Hand-over after the visit to a contract turning shop (steel shafts and flanges)

They need a left-hand external turning tool holder for indexable inserts, for roughing on their large lathes. Their present tools let the insert creep when the cut changes from turning to facing, and one broken insert often ruins the whole holder. With the other customers who asked, we expect to sell 1,500 a year.

What it must fit:
- Tool posts for a 32 × 32 mm shank to ISO 5610. Tip 170 mm from the rear end, 32 mm high, 40 mm across. They grip it with up to 48 mm of overhang.
- WNMG 080408 inserts to ISO 1832, which they stock. We don't supply the insert.

What it must do:
- Turn along a shaft and face a shoulder up to 40 mm deep with the same tool.
- Rough steel 4 mm deep at 0.4 mm a turn, in hot chips and flood coolant from the lathe's own nozzles.
- Let the operator change to a fresh corner within a minute, in the machine, with one hand tool, at no more than 80 N of hand force, and with no loose pieces to drop in the chip pan.
- Bring the tip back within 0.1 mm when the same corner is put back.
- Survive a broken insert. Whatever wears must come off from above with the same hand tool.

Limits:
- While cutting, nothing may stand more than 16 mm above the shank's upper face, because the tailstock guard passes there.
- 1.6 kg at most with the insert fitted. Their tool-loading arm carries no more.
- Works cost of 45 euros or less, without the insert. Above that they will stay with their present supplier.

## Design

**What the cut asks of the holder**

A cut of 4 × 0.4 mm in steel takes about 1,900 N/mm², so roughly 3 kN presses down on the tip. I allow 1.2 kN of feed force across the holder and 0.6 kN pushing back along it. At 48 mm overhang the shank bends by 3 kN × 48 mm = 144 N·m. On a 32 mm square (5,461 mm³) that is 26 MPa, or about 35 MPa at the worst edge with the other two forces, and this bending lowers the tip by about 0.006 mm. The shank is therefore easy, and holding the insert still is the real problem.

A tungsten heavy-alloy shank would be stiffer, but 141 cm³ of it weighs about 2.4 kg against a limit of 1.6 kg. Steel is stiff enough, so the body is one piece of 42CrMo4.

**One corner that turns and faces**

The insert's corner is 80°. To cut both ways it needs clearance on both sides, and sharing the remaining 10° equally gives 5° each: a 95° approach. The insert's flanks are square to its faces, so it has no clearance of its own. I tilt the seat 6° down toward the front and 6° down toward the tip side.

For facing, no part of the head may pass the tip sideways. The head's flank leans in toward the bottom and at its widest stays 0.5 mm inside the tip's line. Under the tip a second relief, which leans in more, gives more room.

**Holding the insert down and back**

The pocket has two rear walls and a short side wall. The feed force meets the nearest wall 35° off square, so 1.2 kN × sin 35° = 0.7 kN tries to slide the insert along that wall and out. The 0.6 kN pushing back cancels part of it, but only as long as the cut is steady.

- A plain top clamp holds by friction only. If half of a 3.3 kN screw force reaches the insert, friction of 0.15 on its two faces gives 0.5 kN. The cutting force adds friction, but it comes and goes, and nothing draws the insert back to the walls once it has crept.
- A lever through the insert's hole from below pulls the insert to the walls but doesn't press it down, and the lever lies under the seat, which has to come apart before a worn one can be changed.
- A clamp that presses on top and also pulls in the hole does both, with one screw from above.

I take the third. A nub on the clamp's nose enters the hole. The clamp's heel rests on a ramp in the head, so tightening slides the clamp backward, and the nub takes the insert with it.

**The ramp and the force split**

At 4 N·m an M6 screw gives 4 / (0.2 × 0.006) = 3.3 kN. The heel touches 6.5 mm behind the screw, and the pad's pressure centres between its rear edge, 12.6 mm ahead, and the nub, 15.4 mm ahead, so the insert gets 1.0 to 1.1 kN. The heel gets the remaining 2.2 kN. The ramp stands 35° to the screw's axis; with about 10° of friction it turns that into about 2.2 kN of pull. A much smaller angle would jam: at a friction of 0.2 a wedge sticks below about 23°.

The clamp lies 11° to the shank, so the pull meets the main rear wall 24° off square, toward the side wall. Both are loaded, with about 2.2 and 0.9 kN. Added to the feed force, the pull keeps the total pointing into the walls.

The heel is crowned to a 15 mm radius, so the clamp can rock with the insert's thickness tolerance. Its arch clears the head by 0.6 mm, so only heel and nose carry load. The slots in the clamp leave it at least 0.65 mm of travel.

**Opening without loose pieces**

The nub reaches 2.7 mm below the insert's top. At 1 mm a turn, 3.5 turns leave it 0.8 mm clear, with 8.6 mm of screw still in the body. A spring round the screw lifts the clamp. At 4.2 N/mm, squeezed 5.4 mm closed and 1.9 mm open, it gives about 23 N and 8 N. Its 0.9 mm wire can't slip into the 0.8 mm gap beside the screw.

Lifted that far, the heel stands 2 mm off the ramp, and the turning screw could swing the clamp by more than 15°. The nub would then miss the hole. A 2 mm spring pin in the ramp runs in a slot in the heel and limits the swing to about 2°, or 0.65 mm at the nub. The nub's 45° lead-in catches 1.3 mm.

**A seat that takes the damage**

A stock carbide shim, 4.76 mm thick, lies under the insert. If the insert breaks, the shim takes the damage first and shields the pocket floor. It is 0.1 mm smaller across than the insert, so the insert alone touches the walls. Its M5 screw has a 7 mm head with a size 20 six-lobe socket. I give the clamp screw the same socket, so one key serves both.

**Keeping under the tailstock guard**

On the same seat, a standard M6 cap head, 6 mm high, would reach 16.7 mm above the shank. I use a low domed head of 3.4 mm, sunk 2.4 mm into the clamp. The highest point is then 13.8 mm.

**Making 1,500 a year**

- **Body:** milled from square bar; at this number a forging die is hard to repay. Pocket, ramp and all holes are square to, or measured from, the insert's plane, so one tilted set-up makes them. After hardening to 40–45 HRC the shank is ground, then the ramp, pocket floor and walls from it, which removes the distortion. Holes of 3.3 mm at the pocket's corners clear the insert's corners and let the grinding tool run out.
- **Clamp:** the 45-euro limit decides here. Milling every sloping facet from solid costs machine time on faces that do no work. Investment casting gives the outside, and only heel, pad, nub, slots and screw seat are milled. It is 42CrMo4 at 45 HRC, with its back ground.
- **Clamp screw:** turned from 42CrMo4, socket broached, hardened to 40 HRC. Heading dies don't pay at this number.
- **Spring:** coiled from spring steel wire with closed ends.
- **Bought:** shim, shim screw, guide pin and key, all catalogue items, for the same cost reason.

The steel pieces we make are blackened.

**Assembly**

Drive the guide pin in until it stands 2.6 mm above the head's top. Screw the shim down. Stand the spring in its bore, lay in an insert, and set the clamp over the pin. Oil the clamp screw, tighten it, gauge the tip, then slacken it to see the clamp rise.

**Check against the brief**

- Shank and tip position: met as drawn, 32 × 32 mm and 170 / 32 / 40 mm; each holder is gauged.
- WNMG 080408 insert: met as drawn; the pocket is laid out on its 12.7 mm inscribed circle.
- Turning, and facing 40 mm deep: met, with 5° free on both sides and the head 0.5 mm inside the tip's line.
- Roughing cut: met for the shank, at about 35 MPa against a yield above 1,000 MPa; the insert's hold under full cut is to be tested.
- Hot chips and flood coolant: not shown. The clamp's working among chips is to be tested, and rust is open, as told below.
- Tip back within 0.1 mm: to be tested.
- Corner change within a minute: to be tested. No piece comes off except the insert.
- Hand force: met, under the 80 N allowed. 4 N·m takes 59 N at the end of the 68 mm key, or 67 N with the thumb 8 mm in.
- Broken insert: to be tested. The shim covers the pocket floor, but the walls are part of the body.
- Wearing pieces off from above with one key: met for shim, clamp, spring and both screws. Missed for the guide pin, the ramp and the pocket walls, which wear too but stay in the body: they must become screwed-on pieces, or the buyer must agree to a new body, which we have yet to ask.
- Height: met, 13.8 mm of the 16 mm allowed.
- Mass: met, about 1.4 kg of the 1.6 kg allowed.
- Cost: not costed; casting the clamp and buying stock pieces serve it, but the sum must be made against the 45 euros before release.

Weak spots that stay open:
- The clamp is highly stressed beside its screw slot. 1.0 kN × 15.4 mm plus 2.2 kN × 5.1 mm is 27 N·m. On the two webs of 4 × 5.3 mm beside the slot (37 mm³), leaving out the thin walls of the recess, that is about 770 MPa with the pull. At 45 HRC the steel yields at about 1,300 MPa, so tightening alone doesn't bend it for good. Fatigue at the slot's edge isn't shown: it must be worked out with the notch, and the webs made thicker if they fail.
- The nub presses on the hole at an estimated 1.4 GPa, still to be tested, and will wear. The clamp is a spare part.
- Blackening resists rust only while it is oiled, and flood coolant washes oil off. The shop must be asked whether its coolant prevents rust; if not, the finish must change to a lasting coating.

design.py (build123d, millimetres) builds the pieces and their assembly, and ends with product, the parts list, where each made piece names the folder of its shop programs. Its other words: bodies: what moves as one, the first standing still; joins: how the copies of a body hold; joints: a tree, each at 0 in the pose drawn; after: joints that move first; holds_by: the pair that keeps a setting, or hand, or load; stops: copies that meet at the end of a range; followers: pushed along until they touch; springs: their two ends; order: each copy with the way it comes from, and how far; show: about six seconds of the product at work; comes_out: pulls right out; beside: lies by the product; prop: only held or worked on; part_of: the larger machine; carries: the load of its use; yearly: how many are made in a year; spec: the ratings, loads, sizes and flows of such a product.

FILE: design.py
"""Dimple lock turning tool holder DWLNL 3232 P08: left hand, 95 degree approach, for WNMG 0804 inserts."""
from math import cos, radians, sin, tan

from build123d import *


# Shank and cutting tip, ISO 5610
SHANK, LENGTH, TIP_OFFSET = 32, 170, 40
SHANK_LENGTH, SHANK_CHAMFER = 138, 0.5
APPROACH, RAKE, INCLINATION = 95, -6, -6

# Insert WNMG 080408, ISO 1832, sold separately
INSERT_IC, INSERT_T, INSERT_HOLE, NOSE_R, CORNER = 12.7, 4.76, 5.16, 0.8, 80
EDGE_LAND, BREAKER_W, BREAKER_DEPTH, HOLE_CHAMFER = 0.2, 1.6, 0.2, 0.2

# Head
HEAD_BLANK, HEAD_RISE, HEAD_CHAMFER = 41, 1, 0.4  # the top stands HEAD_RISE above the insert
LEDGE = SHANK + 0.2  # the milled flat at the ramp's foot, just above the ground shank
FLANK_X, FLANK_LEAN = 37.9, 2.5
SHOULDER_X, SHOULDER_SLANT = 33, 1.2  # from there the shoulder slants forward to the flank
RELIEF_X, RELIEF_Y, RELIEF_LEAN, RELIEF_R = 37.1, 160.5, 4.5, 3  # more clearance under the tip
FACET_Y, FACET_L, FACET_ANGLE = 140, 27.5, 35  # the left side turns in
BROW_L, BROW_ANGLE = 13.3, 25  # the facet from there to the front, which carries the whole shim
CREST, RAMP_ANGLE, FOOT_R = 5, 35, 1  # the crest lies behind the screw; the angle is to the screw's axis
SIDE_WALL, CORNER_RELIEF = 6.5, 3.3  # pocket: the short wall, and the holes that clear the insert's corners
UNDERCUT, UNDERCUT_W, UNDERCUT_R = 0.25, 1.2, 3  # the walls stand clear of the spare cutting edges, above and below
WALL_CHAMFER = 0.8  # on the rear walls, room for the clamp's cast underside
DRILL_POINT = 140

# Stock carbide shim for WNMG 08, 3/16 inch thick, and its small-headed screw M5 x 12
SHIM_IC, SHIM_T, SHIM_R, SHIM_RECESS = 12.6, 4.76, 1.2, 8
SHIM_HOLE, SHIM_CONE, SHIM_CHAMFER = 5.5, 60, 0.3
SHIM_SCREW_D, SHIM_SCREW_PITCH, SHIM_SCREW_L = 5, 0.8, 12
SHIM_HEAD_D, SHIM_HEAD_RIM, SHIM_SOCKET = 7, 0.5, 1.8
SHIM_SLOPE = tan(radians(SHIM_CONE / 2))
SHIM_HEAD_H = SHIM_HEAD_RIM + (SHIM_HEAD_D - SHIM_SCREW_D) / 2 / SHIM_SLOPE
SHIM_HEAD_SUNK = (SHIM_RECESS - SHIM_HEAD_D) / 2 / SHIM_SLOPE - SHIM_HEAD_RIM
SHIM_TAPPED, SHIM_DRILLED = 9.5, 12  # below the pocket floor

# Clamp: x from the screw toward the insert, z from the insert's top
CLAMP_SKEW, REACH = 11, 15.5  # its angle to the shank; from screw to insert
CLAMP_W, CLAMP_TOP, ARCH, CLAMP_ROUND = 14.2, 9.3, 1.6, 1
CROWN_REAR, CROWN_FRONT, CROWN_W = -7, 6.2, 5.8  # the ends of the eight-sided top
CHEEK_REAR, CHEEK_FRONT = -3.4, 0.5  # its sides
HEEL_X, HEEL_Z, HEEL_KNEE, HEEL_W, HEEL_CORNER = -11, -2.6, -0.5, 12.4, 1.6
HEEL_R, HEEL_TOUCH = 15, -1.2  # the heel is crowned, so that it rocks on the ramp at this height
TAPER_X, NOSE_X, NOSE_W, NOSE_KNEE = 0, 19, 7.4, 2  # the nose in plan
BRIDGE_X, BRIDGE_Z, BRIDGE_W = 16, 4.5, 3  # where the sloping top meets the nose
PAD_X, ARCH_R = 12.6, 3  # the arch blends into the pad
NUB_D, NUB_L, NUB_LAND, NUB_TAPER, NUB_ROOT = 4.9, 2.7, 1.5, 45, 0.2
NUB_X = REACH - (INSERT_HOLE - NUB_D) / 2  # the nub bears on the rear of the insert's hole
RECESS_W, SLOT_STRETCH = 11.5, 0.6  # recess and slots are oblong, so that the ramp can draw the clamp back
RECESS_DEPTH, SLOT_W, SLOT_CHAMFER = 2.4, 6.2, 0.7  # the chamfer clears the fillet under the screw's head
SCREW_SEAT = CLAMP_TOP - RECESS_DEPTH

# Guide pin ISO 8750 2 x 12: it stands in the ramp, and runs in a slot of the heel, so that the lifted clamp stays in line
PIN_D, PIN_L, PIN_WALL, PIN_CHAMFER = 2, 12, 0.4, 0.15  # as squeezed by its drilled hole
PIN_X, PIN_TOP, PIN_DRILLED = -7, 3.6, -9.5
SPOT_D, SPOT_Z = 2.5, -3.8  # a flat in the ramp for the drill
GUIDE_W, GUIDE_TOP = 2.3, 4  # the pin's free end is 2.25 across at most

# Clamp screw M6 x 25
SCREW_D, PITCH, SCREW_L, THREAD_L, TIP_CHAMFER, NECK_R = 6, 1, 25, 18, 0.7, 0.8
HEAD_D, HEAD_RIM, HEAD_H, DOME_R = 11, 2.5, 3.4, 15  # the head is thicker than its socket is deep; the rim lies in the recess
TAPPED, DRILLED, TURNS = 15, 18, 3.5  # below the spring's seat; turns that free the insert

# Six-lobe drive, ISO 10664 size 20, of both screws and the key
LOBE_A, LOBE_B, LOBE_R, SOCKET_MOUTH, MOUTH_ANGLE = 3.95, 2.85, 0.4, 5, 120
SOCKET_DEPTH, PILOT_D, PILOT_DEPTH = 2.4, 2.8, 2.8  # in the clamp screw
KEY_D, KEY_LONG, KEY_SHORT, KEY_BEND, KEY_TIP, KEY_PLAY = 4, 68, 20, 4, 5, 0.08

# Lift spring: it stands in the body's bore and bears on the clamp's arch; its wire is too thick to enter the slot beside the screw
SPRING_D, SPRING_WIRE, SPRING_COILS, SPRING_FREE = 8.2, 0.9, 4, 13
SPRING_BORE, SPRING_FLOOR, SPRING_SAG = 8.5, -6, 0.1  # the loose clamp keeps it a little short of its free length
SPRING_FITTED = ARCH - SPRING_FLOOR

FLOOR = -INSERT_T - SHIM_T
TIP_ANGLE = 180 - APPROACH - CORNER / 2  # of the cutting corner, from +x


def polar(length, angle):
    return Vector(length * cos(radians(angle)), length * sin(radians(angle)))


def trigon(ic):
    """The six corners, anticlockwise from the cutting one."""
    half_angles = [CORNER / 2, 120 - CORNER / 2] * 3
    return [polar(ic / 2 / sin(radians(half)), TIP_ANGLE + 60 * k) for k, half in enumerate(half_angles)]


# SEAT: the middle of the insert's top face. CLAMP: the screw's axis at that height.
TO_NOSE = (INSERT_IC / 2 - NOSE_R) / sin(radians(CORNER / 2))
POCKET_CORNERS = trigon(INSERT_IC - 2 * NOSE_R)[3:5]
NOSE = (TIP_OFFSET - NOSE_R, LENGTH - NOSE_R, SHANK - NOSE_R * sin(radians(RAKE)))
SEAT = Pos(NOSE) * Rot(INCLINATION, -RAKE, 0) * Pos(-polar(TO_NOSE, TIP_ANGLE))
CLAMP = SEAT * Rot(0, 0, 90 - CLAMP_SKEW) * Pos(-REACH, 0, 0)
TOP = Plane(SEAT).offset(HEAD_RISE)
RAMP = Plane(CLAMP * Pos(-CREST, 0, HEAD_RISE) * Rot(0, RAMP_ANGLE - 90, 0))
FLANK = Plane(Pos(FLANK_X, 0, 0) * Rot(0, FLANK_LEAN, 0) * Plane.YZ.location)
RELIEF = Plane(Pos(RELIEF_X, RELIEF_Y, 0) * Rot(0, RELIEF_LEAN, 0) * Plane.YZ.location)
BACK = Plane((CROWN_REAR, 0, CLAMP_TOP), z_dir=(HEEL_KNEE - CLAMP_TOP, 0, CROWN_REAR - HEEL_X))  # the clamp's ground back
HEEL_CENTRE = Vector(-CREST + (HEEL_TOUCH - HEAD_RISE) * tan(radians(RAMP_ANGLE)), HEEL_TOUCH) - polar(HEEL_R, -RAMP_ANGLE)  # in side view


def head_outline():
    """The head in plan, clockwise from the shank's left side; its front follows the insert's edges."""
    facet = Vector(0, FACET_Y)
    brow = facet + polar(FACET_L, 90 - FACET_ANGLE)
    front = brow + polar(BROW_L, BROW_ANGLE)
    tip = front + Vector(1, tan(radians(TIP_ANGLE - CORNER / 2))) * (TIP_OFFSET - front.X)
    return [Vector(0, SHANK_LENGTH), facet, brow, front, tip, Vector(TIP_OFFSET, SHANK_LENGTH + SHOULDER_SLANT), Vector(SHOULDER_X, SHANK_LENGTH)]


def pocket_walls():
    """The WNMG 08 pocket on SEAT: two rear walls and a short side wall, run out of the head at both ends."""
    _, _, left, back, rear, side = trigon(INSERT_IC)
    wall = (side - rear).normalized() * SIDE_WALL
    return [left + (left - back) / 2, back, rear, rear + wall, rear + wall + wall.rotate(Axis.Z, -90) / 2]


def drilled(d, depth):
    """A hole from z = 0 down, ending in the drill's point."""
    with BuildPart(mode=Mode.PRIVATE) as hole:
        with BuildSketch(Plane.XZ):
            Polygon((0, 0), (0, -depth - d / 2 / tan(radians(DRILL_POINT / 2))), (d / 2, -depth), (d / 2, 0), align=None)
        revolve(axis=Axis.Z)
    return hole.part


def six_lobes(play=0):
    """Six lobes and the six flutes that are tangent to them."""
    centre, root = (LOBE_A - play) / 2 - LOBE_R, (LOBE_B - play) / 2
    gap = polar(centre, 30) - Vector(root, 0)
    flute_r = (gap.length**2 - LOBE_R**2) / (2 * (gap.X + LOBE_R))
    with BuildSketch(mode=Mode.PRIVATE) as lobes:
        Polygon(*[polar(root + flute_r if k % 2 else centre, 30 * k) for k in range(12)], align=None)
        with PolarLocations(root + flute_r, 6, 30):
            Circle(flute_r, mode=Mode.SUBTRACT)
        with PolarLocations(centre, 6):
            Circle(LOBE_R)
    return lobes.sketch


def make_body():
    with BuildPart() as behind_ramp:
        with Locations((0, SHANK_LENGTH, LEDGE)):
            Box(LENGTH, LENGTH, SHANK, align=(Align.CENTER, Align.CENTER, Align.MIN))
        split(bisect_by=RAMP)
        fillet(behind_ramp.edges().filter_by(Plane.XY).group_by(Axis.Z)[0].sort_by(Axis.Y)[-1], FOOT_R)
    with BuildPart() as shank:
        Box(SHANK, SHANK_LENGTH, SHANK, align=Align.MIN)
        chamfer(shank.edges() - shank.edges().group_by(Axis.Y)[-1], SHANK_CHAMFER)
    with BuildPart() as body:
        # Head, with its leaning flank, tilted top and ramp
        with BuildSketch():
            Polygon(*head_outline()[::-1], align=None)
        extrude(amount=HEAD_BLANK)
        split(bisect_by=FLANK, keep=Keep.BOTTOM)
        split(bisect_by=TOP, keep=Keep.BOTTOM)
        add(behind_ramp.part, mode=Mode.SUBTRACT)
        chamfer(body.faces().filter_by(TOP).edges(), HEAD_CHAMFER)
        with BuildSketch(RELIEF):
            Rectangle(SHANK, 2 * HEAD_BLANK, align=(Align.MIN, Align.CENTER))
        relief = extrude(amount=3 * RELIEF_R, mode=Mode.PRIVATE)
        add(relief.fillet(RELIEF_R, relief.edges()), mode=Mode.SUBTRACT)
        add(shank.part)
        # Pocket: floor and walls are ground after hardening, where the trade mills them hard
        with BuildSketch(Plane(SEAT).offset(FLOOR)):
            pocket = Polygon(*pocket_walls(), (INSERT_IC, INSERT_IC), (-INSERT_IC, INSERT_IC), align=None)
        extrude(amount=SHANK, mode=Mode.SUBTRACT)
        with Locations(TOP), Locations(*POCKET_CORNERS):
            add(drilled(CORNER_RELIEF, HEAD_RISE - FLOOR), mode=Mode.SUBTRACT)
        top_edges = body.faces().filter_by(TOP).sort_by(Axis.Z)[-1].edges().filter_by(GeomType.LINE)
        chamfer(top_edges.sort_by_distance(TOP.from_local_coords(pocket_walls()[1]))[:2], WALL_CHAMFER)
        for edge_z, height in ((-INSERT_T, UNDERCUT_W), (0, UNDERCUT_W + HEAD_RISE)):
            with BuildSketch(Plane(SEAT).offset(edge_z - UNDERCUT_W / 2)) as undercut:
                offset(pocket, UNDERCUT, kind=Kind.INTERSECTION)
                fillet([undercut.vertices().sort_by_distance(corner)[0] for corner in POCKET_CORNERS], UNDERCUT_R)
            extrude(amount=height, mode=Mode.SUBTRACT)
        # M5 for the shim screw; spring seat and M6 for the clamp screw
        with Locations(SEAT * Pos(0, 0, FLOOR)):
            add(drilled(SHIM_SCREW_D - SHIM_SCREW_PITCH, SHIM_DRILLED), mode=Mode.SUBTRACT)
            Hole(SHIM_SCREW_D / 2, SHIM_TAPPED)
        with Locations(CLAMP * Pos(0, 0, SPRING_FLOOR)):
            add(drilled(SCREW_D - PITCH, DRILLED), mode=Mode.SUBTRACT)
            Hole(SCREW_D / 2, TAPPED)
        with Locations(CLAMP):
            Hole(SPRING_BORE / 2, -SPRING_FLOOR)
        # Spot face and hole for the guide pin
        with Locations(CLAMP * Pos(PIN_X, 0)):
            Hole(SPOT_D / 2, -SPOT_Z)
            add(drilled(PIN_D, -PIN_DRILLED), mode=Mode.SUBTRACT)
    return body.part


def clamp_block():
    """The clamp's faceted outside: a core that is smaller by the edge radius, grown again with round edges."""
    rear, front = Vector(CROWN_REAR, CROWN_W / 2, CLAMP_TOP), Vector(CROWN_FRONT, CROWN_W / 2, CLAMP_TOP)
    bridge, cheek, heel = Vector(BRIDGE_X, BRIDGE_W / 2, BRIDGE_Z), Vector(TAPER_X, CLAMP_W / 2), Vector(HEEL_X, CLAMP_W / 2 - HEEL_CORNER)
    facets = [(rear, (CHEEK_REAR, CLAMP_W / 2, CLAMP_TOP), (HEEL_X, HEEL_W / 2, HEEL_KNEE)),
              (heel, (HEEL_X, heel.Y, CLAMP_TOP), (HEEL_X + HEEL_CORNER, CLAMP_W / 2, 0)),
              (front, bridge, (CHEEK_FRONT, CLAMP_W / 2, CLAMP_TOP)),
              (front, (BRIDGE_X, 0, BRIDGE_Z), bridge),
              (bridge, (BRIDGE_X, 0, BRIDGE_Z), (NOSE_X, 0, NOSE_KNEE)),
              (cheek, (TAPER_X, CLAMP_W / 2, CLAMP_TOP), (BRIDGE_X, NOSE_W / 2, 0)),
              (Vector(BRIDGE_X, NOSE_W / 2), (BRIDGE_X, NOSE_W / 2, CLAMP_TOP), (NOSE_X, BRIDGE_W / 2, 0))]
    with BuildPart(mode=Mode.PRIVATE) as block:
        with Locations(((HEEL_X + NOSE_X) / 2, 0, (HEEL_Z + CLAMP_TOP) / 2)):
            Box(*[size - 2 * CLAMP_ROUND for size in (NOSE_X - HEEL_X, CLAMP_W, CLAMP_TOP - HEEL_Z)])
        for a, b, c in facets:
            facet = Plane(a, z_dir=(Vector(b) - a).cross(Vector(c) - a))
            split(bisect_by=facet.offset(-CLAMP_ROUND), keep=Keep.BOTTOM)
        mirror(about=Plane.XZ, mode=Mode.INTERSECT)
        offset(amount=CLAMP_ROUND)
    return block.part


def clamp_underside(stock=0):
    """The room under the clamp: heel face, arch and pad. Stock lies on heel face and pad."""
    with BuildPart(mode=Mode.PRIVATE) as room:
        with BuildSketch(Plane.XZ) as side:
            Polygon((HEEL_X, 2 * HEEL_Z), (2 * NOSE_X, 2 * HEEL_Z), (2 * NOSE_X, -stock), (PAD_X + stock, -stock),
                    (PAD_X - ARCH, ARCH), (HEEL_X, ARCH), align=None)
            with Locations(HEEL_CENTRE):
                Circle(HEEL_R + stock, mode=Mode.SUBTRACT)
            fillet(side.vertices().group_by(Axis.Y)[-1].sort_by(Axis.X)[0], CLAMP_ROUND)
            fillet(side.vertices().group_by(Axis.Y)[-1].sort_by(Axis.X)[-1], ARCH_R)
        extrude(amount=CLAMP_W, both=True)
    return room.part


def make_clamp():
    with BuildPart() as clamp:
        add(clamp_block())
        split(bisect_by=BACK, keep=Keep.BOTTOM)
        add(clamp_underside(), mode=Mode.SUBTRACT)
        # Nub with its lead-in
        with BuildSketch(Pos(NUB_X, 0)):
            Circle(NUB_D / 2)
        extrude(amount=-NUB_LAND)
        extrude(clamp.faces(Select.LAST).sort_by(Axis.Z)[0], NUB_L - NUB_LAND, taper=NUB_TAPER)
        fillet(clamp.faces().filter_by(Plane.XY).sort_by_distance((NOSE_X, 0))[0].inner_wires()[0].edges(), NUB_ROOT)
        # Recess for the screw's head, and slot
        for width, z in ((RECESS_W, SCREW_SEAT), (SLOT_W, 0)):
            with BuildSketch(Plane.XY.offset(z)):
                SlotCenterToCenter(SLOT_STRETCH, width)
            extrude(amount=CLAMP_TOP, mode=Mode.SUBTRACT)
        chamfer(clamp.edges(Select.LAST).filter_by_position(Axis.Z, SCREW_SEAT - 0.1, SCREW_SEAT + 0.1), SLOT_CHAMFER)
        # Slot for the guide pin
        with BuildSketch(Pos(PIN_X, 0, GUIDE_TOP)):
            SlotCenterToCenter(SLOT_STRETCH, GUIDE_W)
        extrude(amount=-CLAMP_TOP, mode=Mode.SUBTRACT)
    return clamp.part


def make_clamp_screw():
    r, rim, mouth = SCREW_D / 2, (HEAD_D / 2, HEAD_RIM), (SOCKET_MOUTH / 2, HEAD_H)
    with BuildPart() as screw:
        with BuildSketch(Plane.XZ) as section:
            with BuildLine():
                Polyline(mouth, (0, HEAD_H), (0, -SCREW_L), (r - TIP_CHAMFER, -SCREW_L), (r, TIP_CHAMFER - SCREW_L), (r, 0), (HEAD_D / 2, 0), rim)
                RadiusArc(mouth, rim, DOME_R)
            make_face()
            fillet(section.vertices().sort_by_distance((r, 0))[0], NECK_R)
        revolve(axis=Axis.Z)
        with Locations((0, 0, HEAD_H)):
            add(drilled(PILOT_D, PILOT_DEPTH), mode=Mode.SUBTRACT)
            CounterSinkHole(PILOT_D / 2, SOCKET_MOUTH / 2, SOCKET_DEPTH, counter_sink_angle=MOUTH_ANGLE)
        with BuildSketch(Plane.XY.offset(HEAD_H)):
            add(six_lobes())
        extrude(amount=-SOCKET_DEPTH, mode=Mode.SUBTRACT)
    return screw.part


def make_shim():
    with BuildPart() as shim:
        with BuildSketch() as outline:
            Polygon(*trigon(SHIM_IC), align=None)
            fillet(outline.vertices(), SHIM_R)
        extrude(amount=SHIM_T)
        chamfer(shim.edges().group_by(Axis.Z)[0], SHIM_CHAMFER)
        with Locations((0, 0, SHIM_T)):
            CounterSinkHole(SHIM_HOLE / 2, SHIM_RECESS / 2, counter_sink_angle=SHIM_CONE)
    return shim.part


def make_shim_screw():
    r, head_r = SHIM_SCREW_D / 2, SHIM_HEAD_D / 2
    with BuildPart() as screw:
        with BuildSketch(Plane.XZ):
            Polygon((0, 0), (0, -SHIM_SCREW_L), (r, -SHIM_SCREW_L), (r, -SHIM_HEAD_H), (head_r, -SHIM_HEAD_RIM), (head_r, 0), align=None)
        revolve(axis=Axis.Z)
        extrude(six_lobes(), -SHIM_SOCKET, mode=Mode.SUBTRACT)
    return screw.part


def make_guide_pin():
    with BuildPart() as pin:
        with BuildSketch():
            Circle(PIN_D / 2)
        extrude(amount=-PIN_L)
        chamfer(pin.edges().filter_by(GeomType.CIRCLE), PIN_CHAMFER)
        Hole(PIN_D / 2 - PIN_WALL)
    return pin.part


def make_spring():
    with BuildPart() as spring:
        with BuildSketch():
            Circle(SPRING_D / 2)
            Circle(SPRING_D / 2 - SPRING_WIRE, mode=Mode.SUBTRACT)
        extrude(amount=SPRING_FITTED)
    return spring.part


def make_insert():
    with BuildPart() as insert:
        with BuildSketch() as outline:
            Polygon(*trigon(INSERT_IC), align=None)
            fillet(outline.vertices(), NOSE_R)
        extrude(amount=-INSERT_T)
        Hole(INSERT_HOLE / 2)
        chamfer(insert.edges(Select.LAST).filter_by(GeomType.CIRCLE), HOLE_CHAMFER)
        # Chip groove behind the edges, on both faces
        with BuildSketch():
            offset(outline.sketch, -EDGE_LAND)
            Polygon(*trigon(INSERT_IC - 2 * (EDGE_LAND + BREAKER_W)), align=None, mode=Mode.SUBTRACT)
        groove = extrude(amount=-BREAKER_DEPTH, mode=Mode.SUBTRACT)
        mirror(groove, Plane.XY.offset(-INSERT_T / 2), mode=Mode.SUBTRACT)
    return insert.part


def make_key():
    with BuildPart() as key:
        with BuildLine():
            path = FilletPolyline((KEY_TIP - KEY_SHORT, 0), (0, 0), (0, KEY_TIP - KEY_LONG), radius=KEY_BEND)
        ends = [Plane(path @ 0, z_dir=-(path % 0)), Plane(path @ 1, z_dir=path % 1)]
        with BuildSketch(ends[0]):
            Circle(KEY_D / 2)
        sweep()
        with BuildSketch(*ends):
            add(six_lobes(KEY_PLAY))
        extrude(amount=KEY_TIP)
    return key.part


if __name__ == "__main__":
    assembly = Compound(children=[
        Location() * make_body(),  # Body-1
        CLAMP * Pos(PIN_X, 0, PIN_TOP) * make_guide_pin(),  # Guide pin-1
        SEAT * Pos(0, 0, FLOOR) * make_shim(),  # Shim-1
        SEAT * Pos(0, 0, -INSERT_T - SHIM_HEAD_SUNK) * make_shim_screw(),  # Shim screw-1
        SEAT * make_insert(),  # Insert-1
        CLAMP * Pos(0, 0, SPRING_FLOOR) * make_spring(),  # Spring-1
        CLAMP * make_clamp(),  # Clamp-1
        CLAMP * Pos(0, 0, SCREW_SEAT) * make_clamp_screw(),  # Clamp screw-1
        Pos(TIP_OFFSET + 2 * KEY_D, LENGTH + 2 * KEY_D, KEY_D / 2) * make_key(),  # Key-1
    ])

UP, AHEAD = Plane(SEAT).z_dir, Plane(SEAT).y_dir
ENGAGED, SPRING_LIFT = SCREW_L - SCREW_SEAT + SPRING_FLOOR, SPRING_FREE - SPRING_FITTED - SPRING_SAG
OPEN, INSERT_OUT = 360 * TURNS, 20
CUTTING_FORCE, FEED_FORCE, TORQUE = 3000, 1200, 4  # N when roughing steel 4 deep at 0.4 a turn; N m on the key
PRELOAD = 3300  # N in the oiled screw at that torque: 1100 on the insert, 2200 toward the pocket walls

product = {
    "name": "Dimple lock turning tool holder DWLNL 3232 P08",
    "yearly": 1500,
    "pieces": {
        "Body": {"folder": "body", "material": "alloy steel 42CrMo4", "finish": "blackened steel", "threads": [
            {"male": False, "d": SCREW_D, "pitch": PITCH, "from": CLAMP.position + UP * SPRING_FLOOR, "to": CLAMP.position + UP * (SPRING_FLOOR - TAPPED)},
            {"male": False, "d": SHIM_SCREW_D, "pitch": SHIM_SCREW_PITCH, "from": SEAT.position + UP * FLOOR, "to": SEAT.position + UP * (FLOOR - SHIM_TAPPED)}]},
        "Clamp": {"folder": "clamp", "material": "alloy steel 42CrMo4", "finish": "blackened steel"},
        "Clamp screw": {"folder": "clamp_screw", "material": "alloy steel 42CrMo4", "finish": "blackened steel", "threads": [
            {"male": True, "d": SCREW_D, "pitch": PITCH, "from": [0, 0, THREAD_L - SCREW_L], "to": [0, 0, -SCREW_L]}]},
        "Spring": {"folder": "spring", "material": "spring steel", "finish": "blackened steel"},
        "Shim": {"bought": "carbide shim for WNMG 0804 inserts, 4.76 thick, countersunk", "material": "tungsten carbide", "finish": "steel", "grams": 9},
        "Shim screw": {"bought": "six-lobe shim screw M5 x 12, 60 degree head 7 across, class 12.9", "material": "alloy steel 42CrMo4", "finish": "blackened steel", "grams": 1.5, "threads": [
            {"male": True, "d": SHIM_SCREW_D, "pitch": SHIM_SCREW_PITCH, "from": [0, 0, -SHIM_HEAD_H], "to": [0, 0, -SHIM_SCREW_L]}]},
        "Guide pin": {"bought": "coiled spring pin ISO 8750 2 x 12, 2.13 to 2.25 across before fitting", "material": "spring steel", "finish": "blackened steel", "grams": 0.2},
        "Insert": {"bought": "carbide turning insert ISO 1832 WNMG 080408", "material": "tungsten carbide", "finish": "blackened steel", "grams": 9, "prop": True},
        "Key": {"bought": "six-lobe L key, size 20", "material": "tool steel S7", "finish": "steel", "grams": 8},
    },
    "bodies": {"holder": ["Body-1", "Guide pin-1", "Shim-1", "Shim screw-1"], "screw": ["Clamp screw-1"], "clamp": ["Clamp-1"], "insert": ["Insert-1"]},
    "joins": [["Guide pin-1", "Body-1", "press"]],
    "joints": [
        {"name": "screw", "type": "screw", "on": "holder", "moves": "screw", "at": CLAMP.position, "axis": UP, "pitch": PITCH, "range": [0, 360 * ENGAGED / PITCH], "comes_out": True},
        # The ramp also draws the clamp back along its slot as it lands; with the screw out it lifts off
        {"name": "lift", "type": "slide", "on": "holder", "moves": "clamp", "at": CLAMP.position, "axis": UP, "range": [0, SPRING_LIFT]},
        {"name": "change", "type": "slide", "on": "holder", "moves": "insert", "at": SEAT.position, "axis": AHEAD, "range": [0, INSERT_OUT],
         "after": {"screw": OPEN}, "comes_out": True, "holds_by": ["Clamp-1", "Insert-1"]},
    ],
    "followers": [{"joint": "lift", "between": ["Clamp-1", "Clamp screw-1"], "toward": 1}],
    "stops": [{"joint": "lift", "at": 0, "between": ["Clamp-1", "Insert-1"]}, {"joint": "change", "at": 0, "between": ["Insert-1", "Body-1"]}],
    "springs": [{"copy": "Spring-1", "from": ["holder", CLAMP.position + UP * SPRING_FLOOR], "to": ["clamp", CLAMP.position + UP * ARCH]}],
    "order": [{"put": ["Body-1"]},
              *[{"put": [copy], "from": UP, "travel": 35} for copy in ("Guide pin-1", "Shim-1", "Shim screw-1", "Spring-1", "Insert-1", "Clamp-1", "Clamp screw-1")],
              {"put": ["Key-1"], "from": [0, 0, 1], "travel": 50}],
    "show": [{"move": {"screw": OPEN}, "seconds": 2}, {"move": {"change": INSERT_OUT}, "seconds": 1},
             {"move": {"change": 0}, "seconds": 1}, {"move": {"screw": 0}, "seconds": 2}],
    "carries": [{"on": ["Insert-1"], "newtons": CUTTING_FORCE}],
    "beside": ["Key-1"],
    "part_of": "lathe",
    "spec": {
        "grams": 1400,
        "mates": [["Body-1", "WNMG 08 pocket", SEAT.position - UP * INSERT_T, UP], ["Insert-1", "WNMG 08", SEAT.position - UP * INSERT_T, UP],
                  ["Body-1", "ISO 5610 shank 32 x 32"]],
        "work": [{"drive": "screw", "by": "hand", "out": "lift", "travel": SPRING_LIFT, "newtons": PRELOAD}],
        "loads": [{"on": "Insert-1", "newtons": CUTTING_FORCE, "way": [0, 0, -1], "at": NOSE},
                  {"on": "Insert-1", "newtons": FEED_FORCE, "way": [-1, 0, 0], "at": NOSE},
                  {"joint": "screw", "newton_metres": TORQUE}],
    },
}
